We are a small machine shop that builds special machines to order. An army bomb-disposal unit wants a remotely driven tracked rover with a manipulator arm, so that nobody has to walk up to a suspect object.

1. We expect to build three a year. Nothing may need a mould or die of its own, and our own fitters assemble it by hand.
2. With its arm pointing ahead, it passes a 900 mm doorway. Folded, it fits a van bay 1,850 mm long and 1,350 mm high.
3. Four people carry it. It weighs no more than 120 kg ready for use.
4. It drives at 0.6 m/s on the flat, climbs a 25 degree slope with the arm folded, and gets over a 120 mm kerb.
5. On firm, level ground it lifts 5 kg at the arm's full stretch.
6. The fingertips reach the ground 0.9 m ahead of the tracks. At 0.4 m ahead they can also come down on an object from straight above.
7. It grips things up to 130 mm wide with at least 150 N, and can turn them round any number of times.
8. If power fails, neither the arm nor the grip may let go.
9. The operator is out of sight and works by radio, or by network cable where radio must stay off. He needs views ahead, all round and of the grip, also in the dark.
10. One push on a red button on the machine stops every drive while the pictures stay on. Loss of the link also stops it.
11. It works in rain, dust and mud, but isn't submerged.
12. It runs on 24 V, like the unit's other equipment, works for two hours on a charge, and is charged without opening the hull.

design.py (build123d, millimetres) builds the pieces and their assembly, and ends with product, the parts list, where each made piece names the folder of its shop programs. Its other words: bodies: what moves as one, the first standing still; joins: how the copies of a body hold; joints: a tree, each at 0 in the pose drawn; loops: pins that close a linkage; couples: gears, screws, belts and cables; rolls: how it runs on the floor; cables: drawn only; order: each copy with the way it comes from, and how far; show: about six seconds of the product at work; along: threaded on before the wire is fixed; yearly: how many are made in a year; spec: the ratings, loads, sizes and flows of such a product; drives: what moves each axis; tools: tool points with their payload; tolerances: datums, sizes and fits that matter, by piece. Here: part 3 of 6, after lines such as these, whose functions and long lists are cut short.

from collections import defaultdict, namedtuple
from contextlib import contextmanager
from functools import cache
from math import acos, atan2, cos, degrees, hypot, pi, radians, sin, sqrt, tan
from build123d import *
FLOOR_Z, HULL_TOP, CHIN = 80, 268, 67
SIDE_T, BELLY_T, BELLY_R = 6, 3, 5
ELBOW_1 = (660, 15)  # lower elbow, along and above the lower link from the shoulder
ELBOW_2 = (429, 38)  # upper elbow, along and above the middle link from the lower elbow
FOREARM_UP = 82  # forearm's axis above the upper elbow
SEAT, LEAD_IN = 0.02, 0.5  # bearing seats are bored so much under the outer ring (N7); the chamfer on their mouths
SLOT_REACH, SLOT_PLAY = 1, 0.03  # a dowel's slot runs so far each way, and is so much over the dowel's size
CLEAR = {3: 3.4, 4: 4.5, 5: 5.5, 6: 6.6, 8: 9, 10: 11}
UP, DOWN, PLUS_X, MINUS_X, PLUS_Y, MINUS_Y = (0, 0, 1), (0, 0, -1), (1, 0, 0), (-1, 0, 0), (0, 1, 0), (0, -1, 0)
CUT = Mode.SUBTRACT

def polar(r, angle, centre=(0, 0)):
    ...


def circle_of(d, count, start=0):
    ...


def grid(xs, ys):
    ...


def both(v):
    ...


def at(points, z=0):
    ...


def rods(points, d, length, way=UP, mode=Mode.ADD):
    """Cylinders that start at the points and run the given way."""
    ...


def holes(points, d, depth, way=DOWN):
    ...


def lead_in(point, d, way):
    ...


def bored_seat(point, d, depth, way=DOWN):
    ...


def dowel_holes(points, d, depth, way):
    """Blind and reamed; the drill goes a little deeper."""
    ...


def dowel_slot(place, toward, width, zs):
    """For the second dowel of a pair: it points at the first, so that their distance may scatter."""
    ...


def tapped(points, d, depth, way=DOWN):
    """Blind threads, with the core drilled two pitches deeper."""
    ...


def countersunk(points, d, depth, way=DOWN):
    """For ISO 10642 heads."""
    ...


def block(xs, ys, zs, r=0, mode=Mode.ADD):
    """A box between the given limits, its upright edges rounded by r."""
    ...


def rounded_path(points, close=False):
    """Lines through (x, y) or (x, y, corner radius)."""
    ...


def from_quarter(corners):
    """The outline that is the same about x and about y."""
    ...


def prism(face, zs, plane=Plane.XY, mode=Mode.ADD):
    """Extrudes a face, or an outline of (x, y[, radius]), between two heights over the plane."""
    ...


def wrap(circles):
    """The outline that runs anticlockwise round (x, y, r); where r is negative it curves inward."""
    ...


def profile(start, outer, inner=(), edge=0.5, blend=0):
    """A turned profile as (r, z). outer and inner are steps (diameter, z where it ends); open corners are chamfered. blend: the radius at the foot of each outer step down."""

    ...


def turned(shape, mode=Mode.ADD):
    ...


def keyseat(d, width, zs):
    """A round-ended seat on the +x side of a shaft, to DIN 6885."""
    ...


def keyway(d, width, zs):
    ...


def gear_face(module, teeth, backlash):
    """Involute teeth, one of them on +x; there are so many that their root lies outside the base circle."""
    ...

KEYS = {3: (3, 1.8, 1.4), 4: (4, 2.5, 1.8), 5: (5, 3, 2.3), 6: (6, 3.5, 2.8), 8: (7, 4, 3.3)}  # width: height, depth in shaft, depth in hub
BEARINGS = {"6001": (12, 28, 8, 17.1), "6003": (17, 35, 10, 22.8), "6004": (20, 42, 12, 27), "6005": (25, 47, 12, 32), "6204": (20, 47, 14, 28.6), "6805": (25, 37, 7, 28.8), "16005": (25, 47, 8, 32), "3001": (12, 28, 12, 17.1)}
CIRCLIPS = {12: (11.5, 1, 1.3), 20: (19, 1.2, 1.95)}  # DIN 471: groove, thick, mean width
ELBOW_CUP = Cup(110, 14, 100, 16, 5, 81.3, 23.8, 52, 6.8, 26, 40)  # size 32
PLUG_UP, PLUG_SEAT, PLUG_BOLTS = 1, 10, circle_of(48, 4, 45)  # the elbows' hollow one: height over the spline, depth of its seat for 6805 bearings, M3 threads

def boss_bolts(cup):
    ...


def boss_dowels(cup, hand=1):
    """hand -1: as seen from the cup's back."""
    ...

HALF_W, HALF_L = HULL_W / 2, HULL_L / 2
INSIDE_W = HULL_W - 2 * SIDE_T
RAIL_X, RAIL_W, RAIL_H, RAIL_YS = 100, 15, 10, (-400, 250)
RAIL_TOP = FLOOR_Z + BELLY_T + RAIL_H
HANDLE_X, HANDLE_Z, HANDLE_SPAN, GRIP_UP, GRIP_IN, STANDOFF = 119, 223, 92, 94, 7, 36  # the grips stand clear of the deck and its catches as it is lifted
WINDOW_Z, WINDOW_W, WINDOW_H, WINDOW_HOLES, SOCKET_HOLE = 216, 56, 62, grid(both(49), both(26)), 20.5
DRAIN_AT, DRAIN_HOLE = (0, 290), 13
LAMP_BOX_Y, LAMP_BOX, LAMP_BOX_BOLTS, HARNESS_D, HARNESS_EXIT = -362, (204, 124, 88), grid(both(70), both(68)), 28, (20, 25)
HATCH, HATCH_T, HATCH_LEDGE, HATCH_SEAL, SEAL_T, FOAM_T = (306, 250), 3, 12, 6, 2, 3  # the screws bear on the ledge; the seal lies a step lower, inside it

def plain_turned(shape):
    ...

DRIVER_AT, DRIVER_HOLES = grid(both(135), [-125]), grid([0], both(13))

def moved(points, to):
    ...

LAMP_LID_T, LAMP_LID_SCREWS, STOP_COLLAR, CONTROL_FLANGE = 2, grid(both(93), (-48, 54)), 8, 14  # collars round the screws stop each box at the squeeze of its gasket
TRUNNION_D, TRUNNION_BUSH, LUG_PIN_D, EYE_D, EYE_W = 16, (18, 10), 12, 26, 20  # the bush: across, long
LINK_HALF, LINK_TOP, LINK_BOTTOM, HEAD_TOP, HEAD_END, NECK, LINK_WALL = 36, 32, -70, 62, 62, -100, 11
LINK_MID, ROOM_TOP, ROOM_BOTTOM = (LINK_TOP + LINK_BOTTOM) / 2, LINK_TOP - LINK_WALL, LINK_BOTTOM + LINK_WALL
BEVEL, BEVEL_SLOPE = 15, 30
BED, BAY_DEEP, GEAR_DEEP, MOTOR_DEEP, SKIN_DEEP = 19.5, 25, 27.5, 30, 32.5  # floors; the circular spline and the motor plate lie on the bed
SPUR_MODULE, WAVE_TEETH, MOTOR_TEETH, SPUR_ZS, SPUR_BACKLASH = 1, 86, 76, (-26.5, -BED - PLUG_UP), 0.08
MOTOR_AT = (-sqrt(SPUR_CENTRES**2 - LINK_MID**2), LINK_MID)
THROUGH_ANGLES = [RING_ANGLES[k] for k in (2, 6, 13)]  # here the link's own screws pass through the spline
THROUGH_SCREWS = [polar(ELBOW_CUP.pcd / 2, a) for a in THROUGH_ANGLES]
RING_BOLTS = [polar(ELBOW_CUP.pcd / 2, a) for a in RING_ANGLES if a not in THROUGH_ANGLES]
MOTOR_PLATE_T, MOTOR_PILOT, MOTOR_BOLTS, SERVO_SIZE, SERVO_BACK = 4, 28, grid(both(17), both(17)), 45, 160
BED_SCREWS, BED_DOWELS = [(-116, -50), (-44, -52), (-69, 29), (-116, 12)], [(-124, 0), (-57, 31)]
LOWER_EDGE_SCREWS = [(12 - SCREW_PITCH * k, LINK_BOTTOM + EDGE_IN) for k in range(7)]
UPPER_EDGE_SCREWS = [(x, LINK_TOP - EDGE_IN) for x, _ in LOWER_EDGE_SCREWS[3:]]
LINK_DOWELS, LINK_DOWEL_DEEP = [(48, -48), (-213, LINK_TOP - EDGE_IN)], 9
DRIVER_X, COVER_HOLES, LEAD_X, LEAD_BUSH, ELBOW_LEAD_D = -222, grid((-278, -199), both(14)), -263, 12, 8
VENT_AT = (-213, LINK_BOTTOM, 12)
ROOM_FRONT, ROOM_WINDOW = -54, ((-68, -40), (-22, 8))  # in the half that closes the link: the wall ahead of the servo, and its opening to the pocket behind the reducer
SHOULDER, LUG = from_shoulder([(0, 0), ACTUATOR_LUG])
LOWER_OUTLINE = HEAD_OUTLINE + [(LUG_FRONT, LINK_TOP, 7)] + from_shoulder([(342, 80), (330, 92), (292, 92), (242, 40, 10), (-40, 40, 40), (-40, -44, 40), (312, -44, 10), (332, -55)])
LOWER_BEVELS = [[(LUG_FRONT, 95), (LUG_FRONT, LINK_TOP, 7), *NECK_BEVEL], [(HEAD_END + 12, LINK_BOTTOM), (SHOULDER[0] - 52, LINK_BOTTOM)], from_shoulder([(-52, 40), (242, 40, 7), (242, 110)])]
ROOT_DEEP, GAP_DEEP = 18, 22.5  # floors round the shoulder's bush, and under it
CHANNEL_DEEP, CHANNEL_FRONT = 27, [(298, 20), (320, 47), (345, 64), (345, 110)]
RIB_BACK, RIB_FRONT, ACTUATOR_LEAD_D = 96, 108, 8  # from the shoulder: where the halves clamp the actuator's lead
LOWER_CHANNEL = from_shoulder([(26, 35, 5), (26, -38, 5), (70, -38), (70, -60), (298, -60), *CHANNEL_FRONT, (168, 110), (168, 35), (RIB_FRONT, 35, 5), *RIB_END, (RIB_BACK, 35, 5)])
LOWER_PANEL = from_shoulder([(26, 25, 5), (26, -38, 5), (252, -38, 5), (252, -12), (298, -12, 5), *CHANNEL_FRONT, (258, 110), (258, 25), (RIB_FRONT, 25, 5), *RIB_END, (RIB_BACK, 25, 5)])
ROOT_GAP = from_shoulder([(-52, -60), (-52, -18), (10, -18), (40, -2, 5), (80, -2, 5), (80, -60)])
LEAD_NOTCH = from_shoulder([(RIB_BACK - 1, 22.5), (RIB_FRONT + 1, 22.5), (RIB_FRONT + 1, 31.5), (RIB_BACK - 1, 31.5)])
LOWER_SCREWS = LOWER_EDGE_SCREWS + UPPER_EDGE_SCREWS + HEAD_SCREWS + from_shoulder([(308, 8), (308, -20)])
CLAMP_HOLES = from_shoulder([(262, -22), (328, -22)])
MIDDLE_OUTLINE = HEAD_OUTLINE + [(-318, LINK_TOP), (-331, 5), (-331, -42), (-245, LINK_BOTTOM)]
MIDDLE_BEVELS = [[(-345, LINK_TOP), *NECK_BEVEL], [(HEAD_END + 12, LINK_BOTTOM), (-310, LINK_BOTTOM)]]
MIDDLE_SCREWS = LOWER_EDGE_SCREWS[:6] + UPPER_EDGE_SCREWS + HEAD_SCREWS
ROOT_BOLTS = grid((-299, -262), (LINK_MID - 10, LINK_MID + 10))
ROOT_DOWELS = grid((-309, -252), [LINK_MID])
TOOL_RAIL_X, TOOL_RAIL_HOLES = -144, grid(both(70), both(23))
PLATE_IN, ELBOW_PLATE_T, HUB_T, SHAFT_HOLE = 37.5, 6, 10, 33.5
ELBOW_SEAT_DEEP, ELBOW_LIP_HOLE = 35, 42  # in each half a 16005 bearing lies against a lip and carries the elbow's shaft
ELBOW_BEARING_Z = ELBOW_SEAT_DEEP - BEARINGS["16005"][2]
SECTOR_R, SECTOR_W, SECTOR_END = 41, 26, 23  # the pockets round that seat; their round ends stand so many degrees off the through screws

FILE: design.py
def drive_room(side, rear, bay, deep):
    """The inside of a half. rear: its back wall; bay: where its deeper part ends."""
    out, flat = (0, 0, side), (LINK_BOTTOM + BEVEL, LINK_TOP - BEVEL)
    if side < 0:
        prism([*rear, (-35, ROOM_BOTTOM, 6), (-35, 0), (-48, 39, 6), (-78, 39, 10), (NECK + 4, ROOM_TOP, 10)], (0, -BED), mode=CUT)
        bored_seat((0, 0, 0), ELBOW_CUP.od, BED)
        for centre, teeth in (((0, 0), WAVE_TEETH), (MOTOR_AT, MOTOR_TEETH)):
            holes(at([centre]), SPUR_MODULE * teeth + 4.5, GEAR_DEEP)
        block((bay, -131), flat, (0, -deep), 6, CUT)
        tapped(at(RING_BOLTS, -BED), 5, 12.2)
        tapped(at(BED_SCREWS, -BED), 4, 9.2)
        dowel_holes(at(BED_DOWELS, -BED), 4, 6.5, DOWN)
    else:
        prism([*rear, (ROOM_FRONT, ROOM_BOTTOM, 6), (ROOM_FRONT, ROOM_TOP, 6)], (0, BED), mode=CUT)
        block((bay, ROOM_FRONT), flat, (0, deep), 6, CUT)
        block(*ROOM_WINDOW, (0, deep), 6, CUT)
        holes([(0, 0, 0)], ELBOW_CUP.pd + 5, GEAR_DEEP, UP)
        for start, end in zip(THROUGH_ANGLES, THROUGH_ANGLES[1:] + [THROUGH_ANGLES[0] + 360]):
            with BuildSketch(mode=Mode.PRIVATE) as sector:
                SlotArc(Edge.make_three_point_arc(*[polar(SECTOR_R, a) for a in (start + SECTOR_END, (start + end) / 2, end - SECTOR_END)]), SECTOR_W)
            extrude(sector.sketch, SKIN_DEEP, dir=UP, mode=CUT)
    for screws, ys in ((LOWER_EDGE_SCREWS[3:6], (LINK_BOTTOM + 4, LINK_MID)), (UPPER_EDGE_SCREWS[:2], (LINK_MID, LINK_TOP - 4))):
        for (front, _), (back, _) in zip(screws, screws[1:]):
            block((back + 6, front - 6), ys, (0, side * BAY_DEEP), 5, CUT)
    block((LEAD_X - LEAD_BUSH / 2, LEAD_X + LEAD_BUSH / 2), (ROOM_TOP - 1, LINK_TOP), (0, side * LEAD_BUSH / 2), mode=CUT)  # the halves clamp the bush of the motor's lead
    bored_seat((0, 0, side * GEAR_DEEP), BEARINGS["16005"][1] - SEAT, ELBOW_SEAT_DEEP - GEAR_DEEP, out)


def link_half(side, outline, bevels, screws, *room):
    """What both links' halves share. side 1 takes the screws' heads, side -1 their threads and the drive."""
    out = (0, 0, side)
    prism(outline, (0, side * LINK_HALF))
    for path in map(rounded_path, bevels):
        drop, along = tan(radians(BEVEL_SLOPE)), path.tangent_at(0)
        inward = along.cross(Vector(UP))
        corners = [path.position_at(0) + inward * t + Vector(0, 0, side * z) for t, z in ((-1, LINK_HALF - (BEVEL + 1) * drop), (BEVEL + 1, LINK_HALF + drop), (-1, LINK_HALF + drop))]
        sweep(Face(Wire.make_polygon(corners)), path, mode=CUT)
    drive_room(side, *room)
    holes([(0, 0, 0)], ELBOW_LIP_HOLE, LINK_HALF, out)
    dowel_holes(at(LINK_DOWELS[:1] if side > 0 else LINK_DOWELS), 4, LINK_DOWEL_DEEP, out)
    if side > 0:
        dowel_slot(*LINK_DOWELS[::-1], 4 + SLOT_PLAY, (0, LINK_DOWEL_DEEP))
        holes(at(screws + THROUGH_SCREWS), CLEAR[4], LINK_HALF, out)
        holes(at(screws + THROUGH_SCREWS, LINK_HALF), 7.5, 10)
        holes([VENT_AT], 6, 5, PLUS_Y)
    else:
        holes(at(screws), 4, 18, out)
        holes(at(screws, -LINK_HALF), CLEAR[4], 18, UP)
        holes(at(THROUGH_SCREWS), 4, LINK_HALF, out)
    holes([(x, LINK_TOP, z) for x, z in COVER_HOLES if z * side > 0], 4, LINK_WALL, MINUS_Y)
    holes([(DRIVER_X, LINK_TOP, z) for _, z in DRIVER_HOLES if z * side > 0], 3, LINK_WALL, MINUS_Y)


def lower_half(side):
    out = (0, 0, side)
    with BuildPart() as half:
        link_half(side, LOWER_OUTLINE, LOWER_BEVELS, LOWER_SCREWS, [(-341, ROOM_TOP, 8), (-341, -46, 6), (-320, ROOM_BOTTOM, 6)], -320, SKIN_DEEP)
        prism(LOWER_CHANNEL, (0, side * CHANNEL_DEEP), mode=CUT)  # the actuator passes through here
        prism(LOWER_PANEL, (0, side * SKIN_DEEP), mode=CUT)
        prism(LEAD_NOTCH, (0, side * (ACTUATOR_LEAD_D / 2 - 0.2)), mode=CUT)
        rods([(*LUG, side * (EYE_W / 2 + 0.5))], EYE_D, SKIN_DEEP - EYE_W / 2 - 0.5, out)
        holes([(*LUG, 0)], LUG_PIN_D, LINK_HALF, out)
        holes([(SHOULDER[0], SHOULDER[1] - 2, 0)], 70, ROOT_DEEP, out)
        prism(ROOT_GAP, (0, side * GAP_DEEP), mode=CUT)  # the actuator lies here when the link stands upright
        holes([(*SHOULDER, 0)], 23, LINK_HALF, out)
        if side > 0:
            holes(at(CLAMP_HOLES[:1], LINK_HALF), 4, LINK_HALF - CHANNEL_DEEP)
            tapped(at(CLAMP_HOLES[1:], LINK_HALF), 4, 8)
    return half.part


def middle_half(side):
    with BuildPart() as half:
        link_half(side, MIDDLE_OUTLINE, MIDDLE_BEVELS, MIDDLE_SCREWS, [(-320, ROOM_TOP, 6), (-320, -34, 6), (-243, ROOM_BOTTOM, 10)], -244, MOTOR_DEEP if side > 0 else SKIN_DEEP)
        holes(at(ROOT_BOLTS, side * LINK_HALF), 6, LINK_HALF - BED, (0, 0, -side))
        dowel_holes(at(ROOT_DOWELS, side * LINK_HALF), 6, 9, (0, 0, -side))
        if side > 0:
            holes(at(moved(TOOL_RAIL_HOLES, (TOOL_RAIL_X, LINK_MID)), LINK_HALF), 5, LINK_HALF - MOTOR_DEEP)
    return half.part


@cache
def make_lower_link_right():
    return lower_half(1)


@cache
def make_lower_link_left():
    return lower_half(-1)


@cache
def make_middle_link_left():
    return middle_half(1)


@cache
def make_middle_link_right():
    return middle_half(-1)


SPLINE_TOP = ELBOW_CUP.w - BED
FLANGE_Z = SPLINE_TOP + ELBOW_CUP.deep
CLAMP_Z, SERVO_FACE = FLANGE_Z - ELBOW_CUP.floor, MOTOR_PLATE_T - BED
SPACER_T, SHOULDER_D = PLATE_IN - ELBOW_SEAT_DEEP, 28.5  # spacers and shoulders for the inner rings of 16005 and 6805 bearings
WAVE_BEARING_ZS = [SPACER_T - ELBOW_BEARING_Z + k * BEARINGS["6805"][2] for k in range(2)]
WAVE_GEAR = profile(SPUR_ZS[0], [(SPUR_MODULE * (WAVE_TEETH + 2), SPUR_ZS[1])], [(SHAFT_HOLE, WAVE_BEARING_ZS[0]), (BEARINGS["6805"][1], SPUR_ZS[1])], 0.3)
MOTOR_GEAR = profile(SPUR_ZS[0], [(SPUR_MODULE * (MOTOR_TEETH + 2), SPUR_ZS[1]), (20, -18)], [(10, -18)], 0.3)
MOTOR_KEY = (9.98, 3, (-26, -18))
CUP_CLAMP = profile(WAVE_BEARING_ZS[1] + BEARINGS["6805"][2], [(SHOULDER_D, CLAMP_Z - 3), (ELBOW_CUP.boss - 1, CLAMP_Z)], [(25.05, CLAMP_Z)], 0.3)
PLATE_OUT = PLATE_IN + ELBOW_PLATE_T
SHAFT_END, SQUARE, SQUARE_PLAY = PLATE_OUT + HUB_T - 0.5, 18, 0.06
SHAFT_SQUARE = SQUARE - SQUARE_PLAY
SHAFT_CORE_DEEP = 40  # the core holes of the end screws run on, to lighten the shaft
ELBOW_SHAFT = profile(-SHAFT_END, [(24.5, 0.5 - PLATE_OUT), (25, CLAMP_Z + 0.5), (ELBOW_CUP.bore - 0.02, FLANGE_Z), (ELBOW_CUP.boss, ELBOW_BEARING_Z - 0.5), (SHOULDER_D, ELBOW_BEARING_Z), (25, PLATE_OUT - 0.5), (24.5, SHAFT_END)],
                      [(8, 17 - SHAFT_END), (6.8, SHAFT_CORE_DEEP - SHAFT_END), (0, SHAFT_END - SHAFT_CORE_DEEP), (6.8, SHAFT_END - 17), (8, SHAFT_END)])
ELBOW_SPACER = profile(0, [(SHOULDER_D, SPACER_T)], [(25.1, SPACER_T)], 0.3)
LUG_PIN = profile(-LINK_HALF, [(LUG_PIN_D - 0.04, LINK_HALF)], [(8, 14 - LINK_HALF), (6.8, 17 - LINK_HALF), (0, LINK_HALF - 17), (6.8, LINK_HALF - 14), (8, LINK_HALF)])
HUB_CIRCLE = 50
HUB_BOLTS, HUB_DOWELS = circle_of(HUB_CIRCLE, 3, 60), circle_of(35, 3, 60)
FOREARM_BOLTS, FOREARM_DOWELS = grid((125, 163), (FOREARM_UP - 10.5, FOREARM_UP + 10.5)), grid((112, 152), [FOREARM_UP])


@cache
def make_wave_gear():
    with BuildPart() as gear:
        turned(WAVE_GEAR)
        prism(gear_face(SPUR_MODULE, WAVE_TEETH, SPUR_BACKLASH), (SPUR_ZS[0] - 1, 0), mode=Mode.INTERSECT)
        countersunk(at(PLUG_BOLTS, SPUR_ZS[0]), 3, SPUR_ZS[1] - SPUR_ZS[0], UP)
    return gear.part


@cache
def make_motor_gear():
    with BuildPart() as gear:
        turned(MOTOR_GEAR)
        prism(gear_face(SPUR_MODULE, MOTOR_TEETH, SPUR_BACKLASH), (SPUR_ZS[0] - 1, 0), mode=Mode.INTERSECT)
        keyway(10, MOTOR_KEY[1], (SPUR_ZS[0], 0))
    return gear.part


@cache
def make_cup_clamp():
    with BuildPart() as clamp:
        turned(CUP_CLAMP)
        holes(at(boss_bolts(ELBOW_CUP), CLAMP_Z), CLEAR[5], 3)
    return clamp.part


@cache
def make_motor_plate():
    rear, front, top, back = BED_SCREWS
    with BuildPart() as plate:
        prism(wrap([(*rear, 6), (*front, 6), (0, 0, -ELBOW_CUP.od / 2 - 0.5), (*BED_DOWELS[1], 6), (*top, 6), (-98, 29, -10), (*back, 6), (*BED_DOWELS[0], 6)]), (0, MOTOR_PLATE_T))
        holes(at([MOTOR_AT]), MOTOR_PILOT, MOTOR_PLATE_T, UP)
        holes(at(BED_SCREWS), CLEAR[4], MOTOR_PLATE_T, UP)
        holes(at(BED_DOWELS[1:]), 4, MOTOR_PLATE_T, UP)
        dowel_slot(*BED_DOWELS, 4 + SLOT_PLAY, (0, MOTOR_PLATE_T))
        countersunk(at(moved(MOTOR_BOLTS, MOTOR_AT)), 4, MOTOR_PLATE_T, UP)
    return plate.part


@cache
def make_elbow_servo():  # its flange lies on z = 0 and its motor along -x
    half = SERVO_SIZE / 2
    with BuildPart() as servo:
        block(both(half), both(half), (0, SERVO_SIZE), 3)
        rods([(0, 0, 0)], MOTOR_PILOT - 0.03, 2, DOWN)
        for d, end in ((SERVO_SIZE - 0.5, 110), (43, 142), (36, SERVO_BACK)):  # motor, brake, encoder
            rods([(-half, 0, half)], d, end - half, MINUS_X)
        holes([(0, 0, -2)], 10, 22, UP)
        holes(at(MOTOR_BOLTS), 4, 8, UP)
    return servo.part


@cache
def make_elbow_servo_shaft():
    with BuildPart() as shaft:
        turned(profile(SPUR_ZS[0], [(MOTOR_KEY[0], SERVO_FACE + 20)], edge=0.3))
        keyseat(*MOTOR_KEY)
    return shaft.part


@cache
def make_elbow_shaft():
    with BuildPart() as shaft:
        turned(ELBOW_SHAFT)
        holes(at(boss_bolts(ELBOW_CUP) + boss_dowels(ELBOW_CUP, -1), FLANGE_Z), ELBOW_CUP.screw, ELBOW_BEARING_Z - FLANGE_Z, UP)
        for side in both(1):
            prism(Face(Wire.make_circle(14), [Wire.make_rect(SHAFT_SQUARE, SHAFT_SQUARE)]), (side * (PLATE_OUT - 0.5), side * SHAFT_END), mode=CUT)
    return shaft.part


@cache
def make_elbow_spacer():
    return plain_turned(ELBOW_SPACER)


@cache
def make_lug_pin():
    return plain_turned(LUG_PIN)


@cache
def make_elbow_hub():
    with BuildPart() as hub:
        prism(wrap([c for k in range(3) for c in ((*HUB_BOLTS[k], 9), (*polar(33, 120 + 120 * k), -15))]), (0, HUB_T))
        block(both(SQUARE / 2), both(SQUARE / 2), (0, HUB_T), mode=CUT)
        holes(at(HUB_BOLTS), CLEAR[6], HUB_T, UP)
        dowel_holes(at(HUB_DOWELS), 5, 6.5, UP)
    return hub.part


def elbow_plate(outline, bolts, dowels):
    with BuildPart() as plate:
        prism(wrap(outline), (0, ELBOW_PLATE_T))
        holes([(0, 0, 0)], 25, ELBOW_PLATE_T, UP)
        holes(at(HUB_BOLTS), 6, ELBOW_PLATE_T, UP)
        holes(at(bolts), CLEAR[6], ELBOW_PLATE_T, UP)
        holes(at(HUB_DOWELS), 5, ELBOW_PLATE_T, UP)
        holes(at(dowels), 6, ELBOW_PLATE_T, UP)
    return plate.part


@cache
def make_lower_elbow_plate():
    return elbow_plate([(-24, 0, 19), (13, -21, 19), (96, -78, -70), (177, 0, 8), (177, 39, 8), (48, 17, 30)], moved(ROOT_BOLTS, ELBOW_2), moved(ROOT_DOWELS, ELBOW_2))


@cache
def make_upper_elbow_plate():
    return elbow_plate([(0, 0, 33), (108, -8, -63), (167, 63, 8), (167, 101, 8), (112, 2, 107)], FOREARM_BOLTS, FOREARM_DOWELS)

@cache
def make_plate_shim():
    with BuildPart() as shim:
        block((-316, -245), (LINK_MID - 21, LINK_MID + 21), (0, PLATE_IN - LINK_HALF), 4)
        holes(at(ROOT_BOLTS + ROOT_DOWELS), CLEAR[6], PLATE_IN - LINK_HALF, UP)
    return shim.part


@cache
def make_tool_rail():
    with BuildPart() as rail:
        prism(from_quarter([(62, 12, 4), (80, 14, 7), (80, 32, 7), (56, 34, 8), (42, 19, 8)]), (0, 5))
        prism(from_quarter([(57, 23, 2), (49, 23, 2), (47, 14, 4)]), (5, 16))  # the bar, with a rib across each end
        block(both(44), both(7), (13, 16), 4, CUT)
        holes(at(TOOL_RAIL_HOLES, 5), CLEAR[5], 5)
        holes(at(grid(both(34), [0]), 13), 6, 13)
        holes(at(grid(both(52.5), both(14)), 16), 3, 16)
    return rail.part


COVER_ROOM = (-269, -209.5)


def cover_flange(zs):
    block((-285, -192), both(27), zs, 4)
    block(COVER_ROOM, both(21), zs, mode=CUT)


@cache
def make_driver_cover():  # x along the link, z up from its top; collars round the screws stop it at the squeeze of its gasket
    back, front = COVER_ROOM
    toe, brow = Vector(front + 3, 0, 12), Vector(-229, 0, 35)
    with BuildPart() as cover:
        prism([(back - 3, SEAL_T), (toe.X, SEAL_T), (toe.X, toe.Z), (brow.X, brow.Z, 4), (back - 3, brow.Z, 3)], both(24), Plane.XZ)
        cover_flange((SEAL_T, SEAL_T + 4))
        prism([(back, 0), (front, 0), (front, 10.5), (-230.5, 32), (back, 32)], both(21), Plane.XZ, CUT)
        for side in both(1):
            prism([(-264, 9), (-217, 9), (-235, 27), (-264, 27)], (side * 23, side * 24), Plane.XZ, CUT)
        prism(from_quarter([(10, 16, 2)]), (-1, 0), Plane((toe + brow) / 2, toe - brow, (toe - brow).cross(Vector(PLUS_Y))), CUT)  # the panel in its slope
        rods(at(COVER_HOLES), STOP_COLLAR, SEAL_T)
        holes(at(COVER_HOLES), CLEAR[4], SEAL_T + 4, UP)
        rods([(back - 3, 0, 22)], 19, 9, MINUS_X)
        for d, z in ((9, 34), (14, 39)):  # a post that the branch is tied to
            rods([(-263, 0, z)], d, 5)
        holes([(-281, 0, 22)], 13, 13, PLUS_X)
    return cover.part


@cache
def make_cover_gasket():
    with BuildPart() as gasket:
        cover_flange((0, FOAM_T))
        holes(at(COVER_HOLES), STOP_COLLAR + 0.2, FOAM_T, UP)
    return gasket.part


@cache
def make_lead_bush():  # slit, so that it goes round a lead that has its plug on
    with BuildPart() as bush:
        block(both(LEAD_BUSH / 2 + 0.2), both(LEAD_BUSH / 2 + 0.2), (-LINK_WALL, 0))
        holes([(0, 0, 0)], ELBOW_LEAD_D, LINK_WALL)
    return bush.part


@cache
def make_vent_plug():
    with BuildPart() as vent:
        prism([polar(10 / sqrt(3), 60 * k) for k in range(6)], (0, 3))
        rods([(0, 0, 0)], 6, 4, DOWN)
        holes([(0, 0, 2)], 3, 6)
    return vent.part


SADDLE_OUT, CLAMP_AT, CLIP_TURN = 24, (300, 12), 20


def saddle(x0, x1, y=0):
    """An open ring along x that the harness snaps into, and that grips it."""
    rods([(x0, y, SADDLE_OUT)], HARNESS_D + 9, x1 - x0, PLUS_X)
    block((x0, x1), (y - 13, y + 13), (3, SADDLE_OUT))
    holes([(x0, y, SADDLE_OUT)], HARNESS_D - 0.5, x1 - x0, PLUS_X)
    block((x0, x1), (y - 9, y + 9), (SADDLE_OUT, 2 * SADDLE_OUT), mode=CUT)


@cache
def make_hub_clip():
    with BuildPart() as clip:
        bolts = circle_of(HUB_CIRCLE, 3, 60 - CLIP_TURN)
        prism(wrap([(*p, 8) for p in bolts]), (0, 3.8))  # the screws bear on steel sleeves, 4 high
        rods([(0, 0, 0)], 36, 3.8)
        saddle(-10, 10)
        holes([(0, 0, 0)], 24, 4.5, UP)
        holes([(0, 0, 0)], 15, 14, UP)
        holes(at(bolts, 4), 8.2, 4)
    return clip.part


@cache
def make_harness_clamp():  # from the shoulder, as the lower link
    with BuildPart() as clamp:
        prism([(238, -38, 3), (338, -38, 3), (338, 50, 3), (262, 52, 3), (238, 22, 3)], (0, 5))
        barrel = (CLAMP_AT[0] - 18, CLAMP_AT[1] + 26, 15)  # a second, smaller way over the harness
        rods([barrel], 23, 42, PLUS_X)
        saddle(CLAMP_AT[0] - 25, CLAMP_AT[0] + 30, CLAMP_AT[1])
        holes([barrel], 15, 42, PLUS_X)
        holes(at(moved(CLAMP_HOLES, ELBOW_1), 5), CLEAR[4], 5)
    return clamp.part


# ---------------------------------------------------------------- forearm; z runs along it from the upper elbow, y is up
TUBE_W, TUBE_H, TUBE_WALL = 75, 60, 3
COLLAR_END, TUBE_STEP = 382, 1  # ahead of its collar the front tube is milled thinner
# The blocks are milled 0.1 a side under the inside of the length of tube in hand, as measured.
REAR_TUBE, FRONT_TUBE = (100, 320), (321.5, 560)
PLUG_W, PLUG_H = TUBE_W / 2 - TUBE_WALL - 0.1, TUBE_H / 2 - TUBE_WALL - 0.1
ROOT_BLOCK, ROLL_HOUSING, WRIST_BLOCK, JAW_BLOCK = (100, 178), (235, 320), (321.5, 380), (490, 564)
ROOT_SCREWS, ROLL_SCREWS = grid(both(22), [144]), grid(both(27), (252, 292))  # (x, z), the first in the bottom only, the second in top and bottom
CRADLE_Z, JAW_SCREWS = 422, grid(both(22), [520])
SIDE_SCREWS = (grid(both(19), [370]), grid(both(19), [550]))  # (y, z) in both sides
ROLL_BOLTS, SPINDLE_BOLTS, JAW_BOLTS = grid(both(20), both(20)), circle_of(36, 4, 45), grid(both(17), both(17))
JUNCTION_LEADS, TERMINAL_SCREWS, JUNCTION_SCREWS = grid(both(14), [184]), grid(both(18.5), [169]), grid(both(30.5), [156])
SLIP_RING, SLIP_RING_Z, SLIP_SLOT_W, SLIP_SLOT_ZS, SPINDLE_LEAD_Z = (20, 42, 25), 272, 9, (256, 274), 302.5  # the ring: bore, across, long
CHANNEL_X, CHANNEL_W, CHANNEL_END = 27.5, 24, 308  # along each side of the roll housing; the slip ring's lead lies in the left one
PLUG_LEAD_IN, SIDE_POCKET_DEEP, FOREARM_PIN_DEEP = 1, 38, 7.5
# The bearings stand 66 apart, so the upper elbow's peak, 325 N at the fingers, puts 2.7 kN on the front one: under half its static rating.
ROLL_BEARINGS, ROLL_SEAT_D = (("6204", 241), ("6005", 308)), 47
ROLL_CLIP_GROOVE = (ROLL_BEARINGS[0][1] - 1.3, ROLL_BEARINGS[0][1])
ROLL_SPACER_ZS, SPACER_SCREW_Z, SPACER_BORE = (ROLL_BEARINGS[0][1] + BEARINGS[ROLL_BEARINGS[0][0]][2], ROLL_BEARINGS[1][1]), 264, 32
ROLL_SPACER = profile(ROLL_SPACER_ZS[0], [(ROLL_SEAT_D - 0.05, ROLL_SPACER_ZS[1])], [(41, ROLL_SPACER_ZS[0] + 1.5), (SPACER_BORE, SLIP_RING_Z), (SLIP_RING[1], ROLL_SPACER_ZS[1])])
SPINDLE_KEY = (13.98, 5, (211, 233))
SPINDLE = profile(208, [(SPINDLE_KEY[0], 237), (20, ROLL_CLIP_GROOVE[0]), (CIRCLIPS[20][0], ROLL_CLIP_GROOVE[1]), (20, 307), (25, 320), (31, 321.5), (47.97, 327.5)], [(0, SPINDLE_LEAD_Z - 5), (8, 327.5)], 0.3)


def box_tube(zs):
    block(both(TUBE_W / 2), both(TUBE_H / 2), zs, 1)
    block(both(TUBE_W / 2 - TUBE_WALL), both(TUBE_H / 2 - TUBE_WALL), zs, mode=CUT)


def top_and_bottom(points, half):
    """The (x, z) points on top and underneath, each list with the way that leads in."""
    return [([(x, side * half, z) for x, z in points], (0, -side, 0)) for side in both(1)]


def both_sides(points, half):
    return [([(side * half, y, z) for y, z in points], (-side, 0, 0)) for side in both(1)]


PLATE_SPOTS, DOWEL_SPOTS = ([(y - FOREARM_UP, x) for x, y in points] for points in (FOREARM_BOLTS, FOREARM_DOWELS))


@cache
def make_rear_tube():
    with BuildPart() as tube:
        box_tube(REAR_TUBE)
        for points, way in (top_and_bottom(ROOT_SCREWS + ROLL_SCREWS, TUBE_H / 2)[0], top_and_bottom(JUNCTION_SCREWS + ROLL_SCREWS + TERMINAL_SCREWS, TUBE_H / 2)[1]):
            holes(points, CLEAR[4], TUBE_WALL, way)
        for points, way in both_sides(PLATE_SPOTS + DOWEL_SPOTS, TUBE_W / 2):
            holes(points, CLEAR[6], TUBE_WALL, way)
        holes([(x, TUBE_H / 2, z) for x, z in JUNCTION_LEADS], 9, TUBE_WALL, MINUS_Y)
    return tube.part


@cache
def make_front_tube():
    with BuildPart() as tube:
        box_tube(FRONT_TUBE)
        prism(Face(Wire.make_rect(TUBE_W, TUBE_H), [Wire.make_rect(TUBE_W - 2 * TUBE_STEP, TUBE_H - 2 * TUBE_STEP)]), (COLLAR_END, FRONT_TUBE[1]), mode=CUT)
        for points, way in top_and_bottom(JAW_SCREWS + grid(both(22), [CRADLE_Z]), TUBE_H / 2) + both_sides(SIDE_SCREWS[0] + SIDE_SCREWS[1], TUBE_W / 2):
            holes(points, CLEAR[4], TUBE_WALL, way)
    return tube.part


def plug_outline():
    return from_quarter([(PLUG_W, PLUG_H, 3)])


def plug(zs, first):
    """A block that fills the tube, chamfered on the end that goes in first: 0 the rear, -1 the front."""
    prism(plug_outline(), zs)
    chamfer(faces().sort_by(Axis.Z)[first].edges(), PLUG_LEAD_IN)


def side_pockets(inner, outer, half, zs):
    for side in both(1):
        block((side * inner, side * outer), both(half), zs, 4.5, CUT)


def side_slot(x, depth, width, zs):
    """Round-ended, along the forearm."""
    with BuildSketch(Plane.YZ.offset(x), mode=Mode.PRIVATE) as slot:
        with Locations((0, sum(zs) / 2)):
            SlotOverall(zs[1] - zs[0], width, rotation=90)
    extrude(slot.sketch, depth, mode=CUT)


@cache
def make_root_block():
    with BuildPart() as root:
        plug(ROOT_BLOCK, -1)
        holes([(0, 0, ROOT_BLOCK[1])], 46, ROOT_BLOCK[1] - ROOT_BLOCK[0] - 3)
        tapped([(x, -PLUG_H, z) for x, z in ROOT_SCREWS], 4, 8, PLUS_Y)
        tapped([(x, PLUG_H, z) for x, z in TERMINAL_SCREWS + JUNCTION_SCREWS], 4, 7.5, MINUS_Y)
        for points, way in both_sides(PLATE_SPOTS, PLUG_W):
            holes(points, 6, 20, way)
        for points, way in both_sides(DOWEL_SPOTS, PLUG_W):
            dowel_holes(points, 6, FOREARM_PIN_DEEP, way)
    return root.part


@cache
def make_roll_housing():
    back, front = ROLL_HOUSING
    with BuildPart() as housing:
        plug(ROLL_HOUSING, 0)
        bored_seat((0, 0, front), ROLL_SEAT_D - SEAT, front - back)
        lead_in((0, 0, back), ROLL_SEAT_D - SEAT, UP)
        for side in both(1):
            side_slot(side * CHANNEL_X, side * 10, CHANNEL_W, (back - CHANNEL_W, CHANNEL_END))
        side_slot(CHANNEL_X, -10, SLIP_SLOT_W, SLIP_SLOT_ZS)
        holes([(-CHANNEL_X, 0, SPACER_SCREW_Z)], CLEAR[6], 10, PLUS_X)
        tapped(at(ROLL_BOLTS, back), 4, 8, UP)
        for points, way in top_and_bottom(ROLL_SCREWS, PLUG_H):
            tapped(points, 4, 10, way)
    return housing.part


@cache
def make_roll_spacer():  # screwed fast in the housing, it is the shoulder of both outer rings and holds the slip ring
    with BuildPart() as spacer:
        turned(ROLL_SPACER)
        side_slot(CHANNEL_X, SPACER_BORE / 2 - 2 - CHANNEL_X, SLIP_SLOT_W, (ROLL_SPACER_ZS[0] - SLIP_SLOT_W, SLIP_SLOT_ZS[1]))
        holes([(-CHANNEL_X, 0, SPACER_SCREW_Z)], 6, CHANNEL_X, PLUS_X)
    return spacer.part


@cache
def make_spindle():
    with BuildPart() as spindle:
        turned(SPINDLE)
        keyseat(*SPINDLE_KEY)
        holes(at(SPINDLE_BOLTS, 327.5), 5, 6)
        holes([(10, 0, SPINDLE_LEAD_Z)], 6.5, 10, MINUS_X)  # ahead of the slip ring, for its lead
    return spindle.part


@cache
def make_roll_servo():
    face = ROLL_HOUSING[0]
    with BuildPart() as servo:
        block(both(25), both(25), (face - 6, face), 4)
        turned(profile(face - 122, [(38, face - 96), (42, face), (ROLL_SEAT_D - 0.05, face + 1.5)]))
        holes([(0, 0, face + 1.5)], 22, 30.5)
        holes(at(ROLL_BOLTS, face), CLEAR[4], 6)
    return servo.part


@cache
def make_roll_servo_output():
    zs = (ROLL_HOUSING[0] - 29, ROLL_HOUSING[0] + 1.5)
    with BuildPart() as sleeve:
        turned(profile(zs[0], [(22, zs[1])], [(14, zs[1])]))
        keyway(14, SPINDLE_KEY[1], zs)
    return sleeve.part


@cache
def make_wrist_block():
    back, front = WRIST_BLOCK
    with BuildPart() as wrist:
        plug(WRIST_BLOCK, -1)
        bored_seat((0, 0, back), 48, 6, UP)
        holes([(0, 0, front)], 47, front - back - 16)
        holes([(0, 0, front)], 10.5, front - back)
        holes(at(SPINDLE_BOLTS, back), CLEAR[5], 16, UP)
        for points, way in both_sides(SIDE_SCREWS[0], PLUG_W):
            tapped(points, 4, 8, way)
    return wrist.part


@cache
def make_motor_saddle():
    with BuildPart() as ring:
        block(both(PLUG_W - 0.2), both(PLUG_H), (CRADLE_Z - 7, CRADLE_Z + 7), 3)
        holes([(0, 0, CRADLE_Z + 7)], 36.3, 14)
        for points, way in top_and_bottom(grid(both(22), [CRADLE_Z]), PLUG_H):
            holes(points, 3.4, 12, way)
    return ring.part


JUNCTION_ZS, JUNCTION_H, JUNCTION_HALF, JUNCTION_WALL, CAMERA_LEAD_Y = (130, 195), 66, 26.5, 3.5, 14
JUNCTION_SPLIT, JUNCTION_BUSH, JUNCTION_FOOT = 32, (HARNESS_D + 6, 10), 7  # box and lid part at the harness's axis, so that it lifts out with its plug on; the bush: across, long
JUNCTION_ENTRY = (0, JUNCTION_SPLIT, JUNCTION_ZS[0] + JUNCTION_WALL - JUNCTION_BUSH[1])
LID_POST, LID_SCREWS, LID_SCREW_Y, INSERT = 10, grid(both(31), (JUNCTION_ZS[0] + 5, JUNCTION_ZS[1] - 5)), JUNCTION_SPLIT + 8, (4, 6)  # the heat-set inserts: hole, long
BOX_TOP, LID_UNDER = JUNCTION_SPLIT - SEAL_T / 2, JUNCTION_SPLIT + SEAL_T / 2
TERMINAL_ZS, PLUG_ZS = (TERMINAL_SCREWS[0][1] - 10, TERMINAL_SCREWS[0][1] + 6), (JUNCTION_ZS[0] + 12, TERMINAL_SCREWS[0][1] - 10)


def junction_room(ys):
    """The inside, and the seat of the harness's bush."""
    back, front = JUNCTION_ZS
    block(both(JUNCTION_HALF - JUNCTION_WALL), ys, (back + JUNCTION_WALL, front - JUNCTION_WALL), mode=CUT)
    holes([JUNCTION_ENTRY], *JUNCTION_BUSH, UP)


def junction_neck(ys):
    """Half of the collar round the bush."""
    with BuildSketch(Plane.XY.offset(JUNCTION_ENTRY[2]), mode=Mode.PRIVATE) as half:
        with Locations((0, JUNCTION_SPLIT)):
            Circle(JUNCTION_BUSH[0] / 2 + 3)
        with Locations((0, sum(ys) / 2)):
            Rectangle(2 * JUNCTION_HALF, ys[1] - ys[0], mode=Mode.INTERSECT)
    extrude(half.sketch, JUNCTION_BUSH[1])


@cache
def make_junction_box():  # y is up from the tube's top; its posts stop the lid at the squeeze of the gasket
    with BuildPart() as box:
        block(both(JUNCTION_HALF), (0, BOX_TOP), JUNCTION_ZS)
        block(both(TUBE_W / 2 - 1.5), (0, JUNCTION_FOOT), JUNCTION_ZS)
        for x, z in LID_SCREWS:
            block((x - 4.5, x + 4.5), (0, LID_UNDER), (z - LID_POST / 2, z + LID_POST / 2))
        junction_neck((0, BOX_TOP))
        junction_room((0, BOX_TOP))
        holes([(x, 0, z) for x, z in JUNCTION_SCREWS], CLEAR[4], JUNCTION_FOOT, PLUS_Y)
        holes([(x, LID_UNDER, z) for x, z in LID_SCREWS], INSERT[0], INSERT[1] + 2, MINUS_Y)
        holes([(0, CAMERA_LEAD_Y, JUNCTION_ZS[1])], 9, JUNCTION_WALL)
    return box.part


@cache
def make_lid_insert():
    return plain_turned(profile(-INSERT[1], [(INSERT[0], 0)], [(3, 0)], edge=0))


@cache
def make_junction_lid():
    back, front = JUNCTION_ZS
    half = TUBE_W / 2 - 1.5
    with BuildPart() as lid:
        prism([(LID_UNDER, back), (LID_UNDER, front), (JUNCTION_H, front, 10), (JUNCTION_H, back, 10)], both(half), Plane.YZ)
        for side in both(1):
            prism([(LID_UNDER + 4, back + 11, 3), (LID_UNDER + 4, front - 11, 3), (JUNCTION_H - 5, front - 11, 5), (JUNCTION_H - 5, back + 11, 5)], (side * (half - 3), side * half), Plane.YZ, CUT)
        junction_neck((LID_UNDER, JUNCTION_H))
        junction_room((LID_UNDER, JUNCTION_H - 5))
        holes([(x, LID_UNDER, z) for x, z in LID_SCREWS], CLEAR[3], JUNCTION_H, PLUS_Y)
        holes([(x, LID_SCREW_Y, z) for x, z in LID_SCREWS], 6.5, JUNCTION_H, PLUS_Y)
    return lid.part


@cache
def make_junction_gasket():  # its y runs back along the forearm; its ends butt on the bush
    back, front = JUNCTION_ZS
    with BuildPart() as gasket:
        block(both(JUNCTION_HALF), (-front, -back), (0, FOAM_T))
        block(both(JUNCTION_HALF - JUNCTION_WALL), (JUNCTION_WALL - front, -JUNCTION_WALL - back), (0, FOAM_T), mode=CUT)
        block(both(JUNCTION_BUSH[0] / 2), (-JUNCTION_WALL - back, -back), (0, FOAM_T), mode=CUT)
    return gasket.part


@cache
def make_junction_terminal():
    z = TERMINAL_SCREWS[0][1]
    with BuildPart() as terminal:
        block(both(22.5), (0, 3), (z - 6, z + 6))
        block(both(14), (0, 48), TERMINAL_ZS, 2)
        for x in both(7):
            block((x - 2, x + 2), (48, 56), (TERMINAL_ZS[0] + 2.5, TERMINAL_ZS[1] - 2.5))  # blade fuses
        holes([(x, 0, z) for x, z in TERMINAL_SCREWS], CLEAR[4], 3, PLUS_Y)
    return terminal.part


@cache
def make_junction_plug():
    with BuildPart() as hood:
        block(both(14), (JUNCTION_SPLIT - 15, JUNCTION_SPLIT + 15), PLUG_ZS, 2)
    return hood.part


WEDGE_ZS, WEDGE_TILT, WEDGE_UP = (226, 322), 21, 39
DOME_BASE = Plane((0, WEDGE_UP, sum(WEDGE_ZS) / 2), x_dir=PLUS_X, z_dir=(0, cos(radians(WEDGE_TILT)), sin(radians(WEDGE_TILT))))  # the dome looks along its -y
DOME_SPIGOT, DOME_SCREW_Z = (17.2, 12, 18), -12


@cache
def make_camera_wedge():  # y is up from the tube's top
    back, front = WEDGE_ZS[0], WEDGE_ZS[1] - 4
    rise = lambda z: WEDGE_UP - (z - sum(WEDGE_ZS) / 2) * tan(radians(WEDGE_TILT))
    with BuildPart() as wedge:
        prism([(0, back), (0, front), (rise(front), front), (rise(back + 4), back + 4), (rise(back + 4) - 2, back)], both(21), Plane.YZ)
        prism([(0, back + 4), (0, front - 12), (rise(front - 12) - 6.4, front - 12), (rise(back + 4) - 6.4, back + 4)], both(17.5), Plane.YZ, CUT)
        for side in both(1):
            block((side * 37.5, side * 20), (0, 5), (back, front))
        holes([(x, 0, z) for x, z in ROLL_SCREWS], CLEAR[4], 5, PLUS_Y)
        holes([(0, CAMERA_LEAD_Y, back)], 9, 5, UP)
        prism([(x * 17.5, y * (DOME_SPIGOT[1] + 0.3)) for x, y in ((-1, -1), (1, -1), (1, 1), (-1, 1))], (-8, 1), DOME_BASE, CUT)
        holes([DOME_BASE.from_local_coords((-21, 0, DOME_SCREW_Z))], CLEAR[4], 42, PLUS_X)
    return wedge.part


DOME_PAN_Z, DOME_BALL, DOME_BALL_R = 10, (0, -13, 91), 40


@cache
def make_dome_base():
    with BuildPart() as base:
        turned(profile(0, [(92, DOME_PAN_Z), (40, DOME_PAN_Z + 10)], edge=1))
        block(both(DOME_SPIGOT[0]), both(DOME_SPIGOT[1]), (-DOME_SPIGOT[2], 0), 2)
        holes([(-DOME_SPIGOT[0], 0, DOME_SCREW_Z)], 4, 2 * DOME_SPIGOT[0], PLUS_X)
    return base.part


@cache
def make_dome_body():
    with BuildPart() as body:
        turned([(20.05, DOME_PAN_Z + 1), (51, DOME_PAN_Z + 1, 3), (54, 62), (50, 64), (44, 131, 44), (0, 131), (0, DOME_PAN_Z + 10), (20.05, DOME_PAN_Z + 10)])
        with Locations(DOME_BALL):
            Sphere(DOME_BALL_R + 0.1, rotation=(0, 90, 0), mode=CUT)
        prism([(-60, 70), (-22, 70), (-10, 134), (-60, 134)], both(27), Plane.YZ, CUT)
        rods([(-50, 0, 26)], 13, 4, MINUS_X)
    return body.part


@cache
def make_dome_ball():
    with BuildPart() as ball:
        Sphere(DOME_BALL_R, rotation=(0, 90, 0))
        holes([(0, -DOME_BALL_R, 0)], 60, 7, PLUS_Y)
        holes([(0, -DOME_BALL_R, 0)], 20, 10, PLUS_Y)
        holes([(x, -DOME_BALL_R, z) for x, z in circle_of(33, 6)], 5, 8, PLUS_Y)
    return ball.part


# ---------------------------------------------------------------- gripper; flat pieces have x along the forearm and y outward
LEVER_PIVOT, GUIDE_PIVOT, LINK_L, CRANK, CRANK_ANGLE, JAW_SWING = (590, 27), (612, 9), 130, 20, -107, 35
CRANK_PIN = polar(CRANK, CRANK_ANGLE)
JAW_TRAVEL = polar(CRANK, CRANK_ANGLE + JAW_SWING)[0] - CRANK_PIN[0]
PUSH_Z = LEVER_PIVOT[0] + CRANK_PIN[0]
LEVER_POSTS = [(48, 22), (92, 17)]
FINGER_T, POST_L, BAR_T, PALM_IN, FINGER_TIP, FINGER_GAP, SERRATION, HOLLOW = 20, 20.5, 5, 15.5, 830, 1.5, 5, 6
PALM_BOLTS, PALM_BACK = grid([550], both(13)), 540
JAW_SET_Z, JAW_BEARING_Z, SLOT_W, SLOT_FLOOR = 501, 510, 6.08, 3.5
JAW_CLIP_Z, JAW_NECK = JAW_BEARING_Z + BEARINGS["3001"][2], (525, 528)
CROSS_CUTS, CROSS_CUT_W, CROSS_CUT_XS, CROSS_CUT_Y = (-5.5, 0, 5.5), 3, (757, 819), 10
LEAD_SCREW = profile(492, [(16, JAW_BEARING_Z), (12, JAW_CLIP_Z), (CIRCLIPS[12][0], JAW_CLIP_Z + 1.1), (12, JAW_NECK[0]), (7.7, JAW_NECK[1]), (10, 560)], [(8, 508), (7.8, 509), (0, 560)])
JAW_SPACER = profile(JAW_BLOCK[0] + 2, [(27.9, JAW_BEARING_Z)], [(22, JAW_BEARING_Z)])
PUSHER = profile(530, [(15.94, PUSH_Z - 8), (32, PUSH_Z + 8)], [(10, 563), (8.5, 567), (0, PUSH_Z + 8)])
JAW_POST = profile(-POST_L / 2, [(9, POST_L / 2)], [(4, POST_L / 2)], 0.3)
PIVOT_SLEEVE = profile(-POST_L / 2, [(10, POST_L / 2)], [(6.1, POST_L / 2)], 0.3)
PALM_STACK, FINGER_STACK = 2 * (PALM_IN + BAR_T), POST_L + 2 * BAR_T + 0.5
PALM_PIN, FINGER_PIN = (profile(-stack - 8, [(4, -stack - 1.1), (3, -stack), (5.96, 0), (10, 3)], edge=0.3) for stack in (PALM_STACK, FINGER_STACK))


@cache
def make_jaw_block():
    back, front = JAW_BLOCK
    with BuildPart() as jaw:
        plug(JAW_BLOCK, 0)
        side_pockets(22, 32, 12, (back, back + SIDE_POCKET_DEEP))
        for side in both(1):
            block(both(25.5), (side * PALM_IN, side * 40), (PALM_BACK, front), 4.5, CUT)
        bored_seat((0, 0, back), 28, JAW_CLIP_Z - back, UP)
        holes([(0, 0, back)], 22, JAW_NECK[0] - back, UP)
        holes([(0, 0, back)], 16, front - back, UP)
        tapped(at(JAW_BOLTS, back), 4, 8, UP)
        for points, way in top_and_bottom(JAW_SCREWS, PLUG_H):
            tapped(points, 4, 8, way)
        for points, way in top_and_bottom([(x, z) for z, x in PALM_BOLTS], PALM_IN):
            tapped(points, 5, 9, way)
        for points, way in both_sides(SIDE_SCREWS[1], PLUG_W):
            tapped(points, 4, 7, way)
    return jaw.part


@cache
def make_jaw_servo():
    face = JAW_BLOCK[0]
    with BuildPart() as servo:
        block(both(22), both(22), (face - 6, face), 4)
        turned(profile(face - 98, [(36, face), (27.97, face + 2)]))
        holes([(0, 0, face + 2)], 8, 12)
        holes([(0, 0, face + 2)], 20, 1)
        holes(at(JAW_BOLTS, face), CLEAR[4], 6)
    return servo.part


@cache
def make_jaw_servo_shaft():
    face = JAW_BLOCK[0]
    with BuildPart() as shaft:
        turned(profile(face - 10, [(7.98, face + 17)]))
        block((3, 5), both(4), (face + 4, face + 17), mode=CUT)
    return shaft.part


@cache
def make_lead_screw():
    with BuildPart() as screw:
        turned(LEAD_SCREW)
        holes([(8, 0, JAW_SET_Z)], 4, 8, MINUS_X)
    return screw.part


@cache
def make_jaw_spacer():
    with BuildPart() as spacer:
        turned(JAW_SPACER)
        holes([(14, 0, JAW_SET_Z)], 6, 6, MINUS_X)  # the way to the lead screw's set screw
    return spacer.part


@cache
def make_pusher():
    with BuildPart() as pusher:
        turned(PUSHER)
        for side in both(1):
            block(both(16), (side * FINGER_T / 2, side * 16), (PUSH_Z - 8, PUSH_Z + 8), mode=CUT)
            block((side * SLOT_FLOOR, side * 16), both(16), (PUSH_Z - SLOT_W / 2, PUSH_Z + SLOT_W / 2), mode=CUT)
    return pusher.part


@cache
def make_palm():
    with BuildPart() as palm:
        half = [(PALM_BACK + 1, 20.5, 2), (570, 20.5, 4), (LEVER_PIVOT[0] - 5, 36, 8), (LEVER_PIVOT[0] + 6, 36, 8), (GUIDE_PIVOT[0] + 9, 13, 6)]
        prism([(x, -y, r) for x, y, r in half] + half[::-1], (0, BAR_T))
        holes(at(PALM_BOLTS), CLEAR[5], BAR_T, UP)
        holes([(x, side * y, 0) for x, y in (LEVER_PIVOT, GUIDE_PIVOT) for side in both(1)], 6, BAR_T, UP)
    return palm.part


@cache
def make_jaw_lever():
    with BuildPart() as lever:
        prism(wrap([(*CRANK_PIN, 6), (13, -11, -6), (68, -66, -76), (LINK_L, 0, 7), (*LEVER_POSTS[1], 7), (*LEVER_POSTS[0], 7.5), (0, 0, 7.5)]), (0, BAR_T))
        holes(at([(0, 0), (LINK_L, 0), CRANK_PIN]), 6, BAR_T, UP)
        holes(at(LEVER_POSTS), CLEAR[4], BAR_T, UP)
    return lever.part


@cache
def make_jaw_guide():
    with BuildPart() as guide:
        with BuildSketch():
            with Locations((LINK_L / 2, 0)):
                SlotCenterToCenter(LINK_L, 12)
        extrude(amount=BAR_T)
        holes(at([(0, 0), (LINK_L, 0)]), 6, BAR_T, UP)
    return guide.part


FINGER_PINS = moved([LEVER_PIVOT, GUIDE_PIVOT], (LINK_L, 0))


@cache
def make_finger():
    hollow = [0] * 4 + [HOLLOW * sin(pi * k / 10) for k in range(10)]  # for round things
    teeth = [(FINGER_TIP - 5 - SERRATION * k - step, FINGER_GAP + back + rise) for k, back in enumerate(hollow) for step, rise in ((0, 0), (SERRATION / 2, 2))]
    with BuildPart() as finger:
        prism([(FINGER_TIP, FINGER_GAP), *teeth, (FINGER_TIP - 75, FINGER_GAP), (734, FINGER_GAP, 4), (709, 22, 3), (709, 35, 3), (740, 35, 30), (FINGER_TIP, 12, 4)], both(FINGER_T / 2))
        holes(at(FINGER_PINS, FINGER_T / 2), 6, FINGER_T)
        with BuildSketch(Plane.XZ):  # the teeth are cut across, so that they bite both ways
            with Locations(*grid([sum(CROSS_CUT_XS) / 2], CROSS_CUTS)):
                SlotOverall(CROSS_CUT_XS[1] - CROSS_CUT_XS[0], CROSS_CUT_W)
        extrude(amount=-CROSS_CUT_Y, mode=CUT)
    return finger.part


@cache
def make_jaw_post():
    return plain_turned(JAW_POST)


@cache
def make_pivot_sleeve():
    return plain_turned(PIVOT_SLEEVE)


@cache
def make_palm_pin():
    return plain_turned(PALM_PIN)


@cache
def make_finger_pin():
    return plain_turned(FINGER_PIN)


# ---------------------------------------------------------------- where each copy stands, in the order of assembly
# Every screw in a tapped hole is set with medium threadlocker, which also seals those that pass through deck and walls.
# Gears and slides are packed with grease, and the cables are sealed into their bushes.
AT, BODIES, JOINS, STEPS = defaultdict(list), defaultdict(list, hull=[]), [], [[]]
STANDARD, JOINTS, COUPLES, LOOPS, DRIVES = {}, [], [], [], []
WORLD = Location()
SCREW_KINDS = {"Cap": "ISO4762", "Button": "ISO7380", "Hex": "ISO4017", "Countersunk": "ISO10642", "Set": "ISO4026", "Tapping": "TAPPING"}


def spot(frame, *point):
    return [round(v, 3) for v in (frame * Pos(*point)).position]


def heading(frame, way):
    return [round(v, 5) for v in (frame * Pos(*way)).position - frame.position]


def facing(point, z, x=None):
    return Plane(point, x_dir=x, z_dir=z).location


def place(name, body, where):
    AT[name].append(where)
    BODIES[body].append(f"{name}-{len(AT[name])}")
    return BODIES[body][-1]


def step(copies, frame, way, travel, **words):
    STEPS[-1].append({"put": copies, **({"from": heading(frame, way), "travel": travel} if STEPS[-1] and not words.keys() & {"path", "in_place"} else {}), **words})


def put(name, body, where, way=UP, travel=60, **words):
    """One copy, brought in from that way, in its own axes."""
    copy = place(name, body, where)
    step([copy], where, way, travel, **words)
    return copy


def unit(where, parts, way=UP, travel=60, **words):
    """The parts (name, body[, place in the unit]) of one bought unit."""
    copies = [place(name, body, where * own[0] if own else where) for name, body, *own in parts]
    step(copies, where, way, travel, **words)
    return copies


@contextmanager
def group(name, frame, way=UP, travel=100, **words):
    STEPS.append([])
    yield
    built = STEPS.pop()
    STEPS[-1].append({"group": name, "steps": built})
    step(["@" + name], frame, way, travel, **words)
    if len(STEPS[-1]) == 2:
        STEPS[-1][-1] = {"put": ["@" + name]}


def several(name, body, frame, points, way=DOWN, travel=20, **words):
    """Copies whose -z points the way in which they go in."""
    out = tuple(-v for v in way)
    copies = [place(name, body, frame * facing(point, out)) for point in points]
    step(copies, frame, out, travel, **words)
    return copies


def screws(kind, d, length, body, frame, points, way=DOWN, travel=None, grade="", **words):
    """Stainless, unless a grade of steel is given."""
    size = f"{d}x{length}" if kind == "Tapping" else f"M{d}x{length} {grade}".strip()
    STANDARD[f"{kind} screw {size}"] = f"{SCREW_KINDS[kind]} {size}"
    return several(f"{kind} screw {size}", body, frame, points, way, travel or length + 3, **words)


def dowels(d, length, body, frame, points, way, into, travel=20):
    """Hardened pins, pressed in until their tips stand at the points."""
    for dowel in several(f"Hardened dowel {d}x{length}", body, frame, points, way, travel):
        join(dowel, into, "press")


def spring_pins(d, length, body, frame, points, way, into):
    """Driven in until their tips stand at the points. They give where a bought part's holes are a little off; their slots face round the axis, in the line of the load."""
    out = tuple(-v for v in way)
    pins = [place(f"Spring pin {d}x{length}", body, frame * facing((x, y, z), out, (-y, x, 0))) for x, y, z in points]
    step(pins, frame, out, 20)
    for pin in pins:
        join(pin, into, "press")


def end_screw(d, length, washer, thick, body, frame, z, side=1):
    """A button head and its washer on the end of a shaft."""
    several(washer, body, frame, [(0, 0, z)], (0, 0, -side))
    screws("Button", d, length, body, frame, [(0, 0, z + side * thick)], (0, 0, -side))


def bearing(size, outer, inner, where, way=UP, travel=20):
    return unit(where, [(f"Bearing {size} outer ring", outer), (f"Bearing {size} inner ring", inner)], way, travel)


def key(body, frame, d, width, zs):
    return put(f"Key {width}x{zs[1] - zs[0]:g}", body, frame * Pos(d / 2 - KEYS[width][1], 0, sum(zs) / 2), PLUS_X, 15)


def join(a, b, how):
    JOINS.append([a, b, how])


def joint(name, on, frame, axis=UP, kind="hinge", moves=None, **words):
    JOINTS.append({"name": name, "type": kind, "on": on, "moves": moves or name, "at": spot(frame, 0, 0, 0), "axis": heading(frame, axis), **words})


def drive(name, by, rated, peak, speed, brake=True):
    DRIVES.append({"joint": name, "by": by, "rated": rated, "peak": peak, "speed": speed, "brake": brake})


# the tub, TIG welded on a flat table
belly = put("Belly", "hull", WORLD)
sides = [put("Hull side", "hull", facing((x, 0, 0), PLUS_X, PLUS_Y), way) for x, way in ((-HALF_W, DOWN), (INSIDE_W / 2, UP))]
rails = [put("Floor rail", "hull", Pos(x, 0, RAIL_TOP), UP, 200) for x in both(RAIL_X)]
for welded in sides + rails:
    join(welded, belly, "weld")
ENDS = [facing((side * HANDLE_X, end * HALF_L, HANDLE_Z), (0, end, 0), (-end, 0, 0)) for end in both(1) for side in both(1)]
for wall in ENDS:
    join(put("Handle backing", "hull", wall * Pos(0, 0, -BELLY_T), DOWN, 20), belly, "glue")
NOSE = facing((0, BELLY_T - HALF_L, WINDOW_Z), MINUS_Y, PLUS_X)
join(several("Drain valve", "hull", WORLD, at([DRAIN_AT], FLOOR_Z), UP)[0], belly, "press")
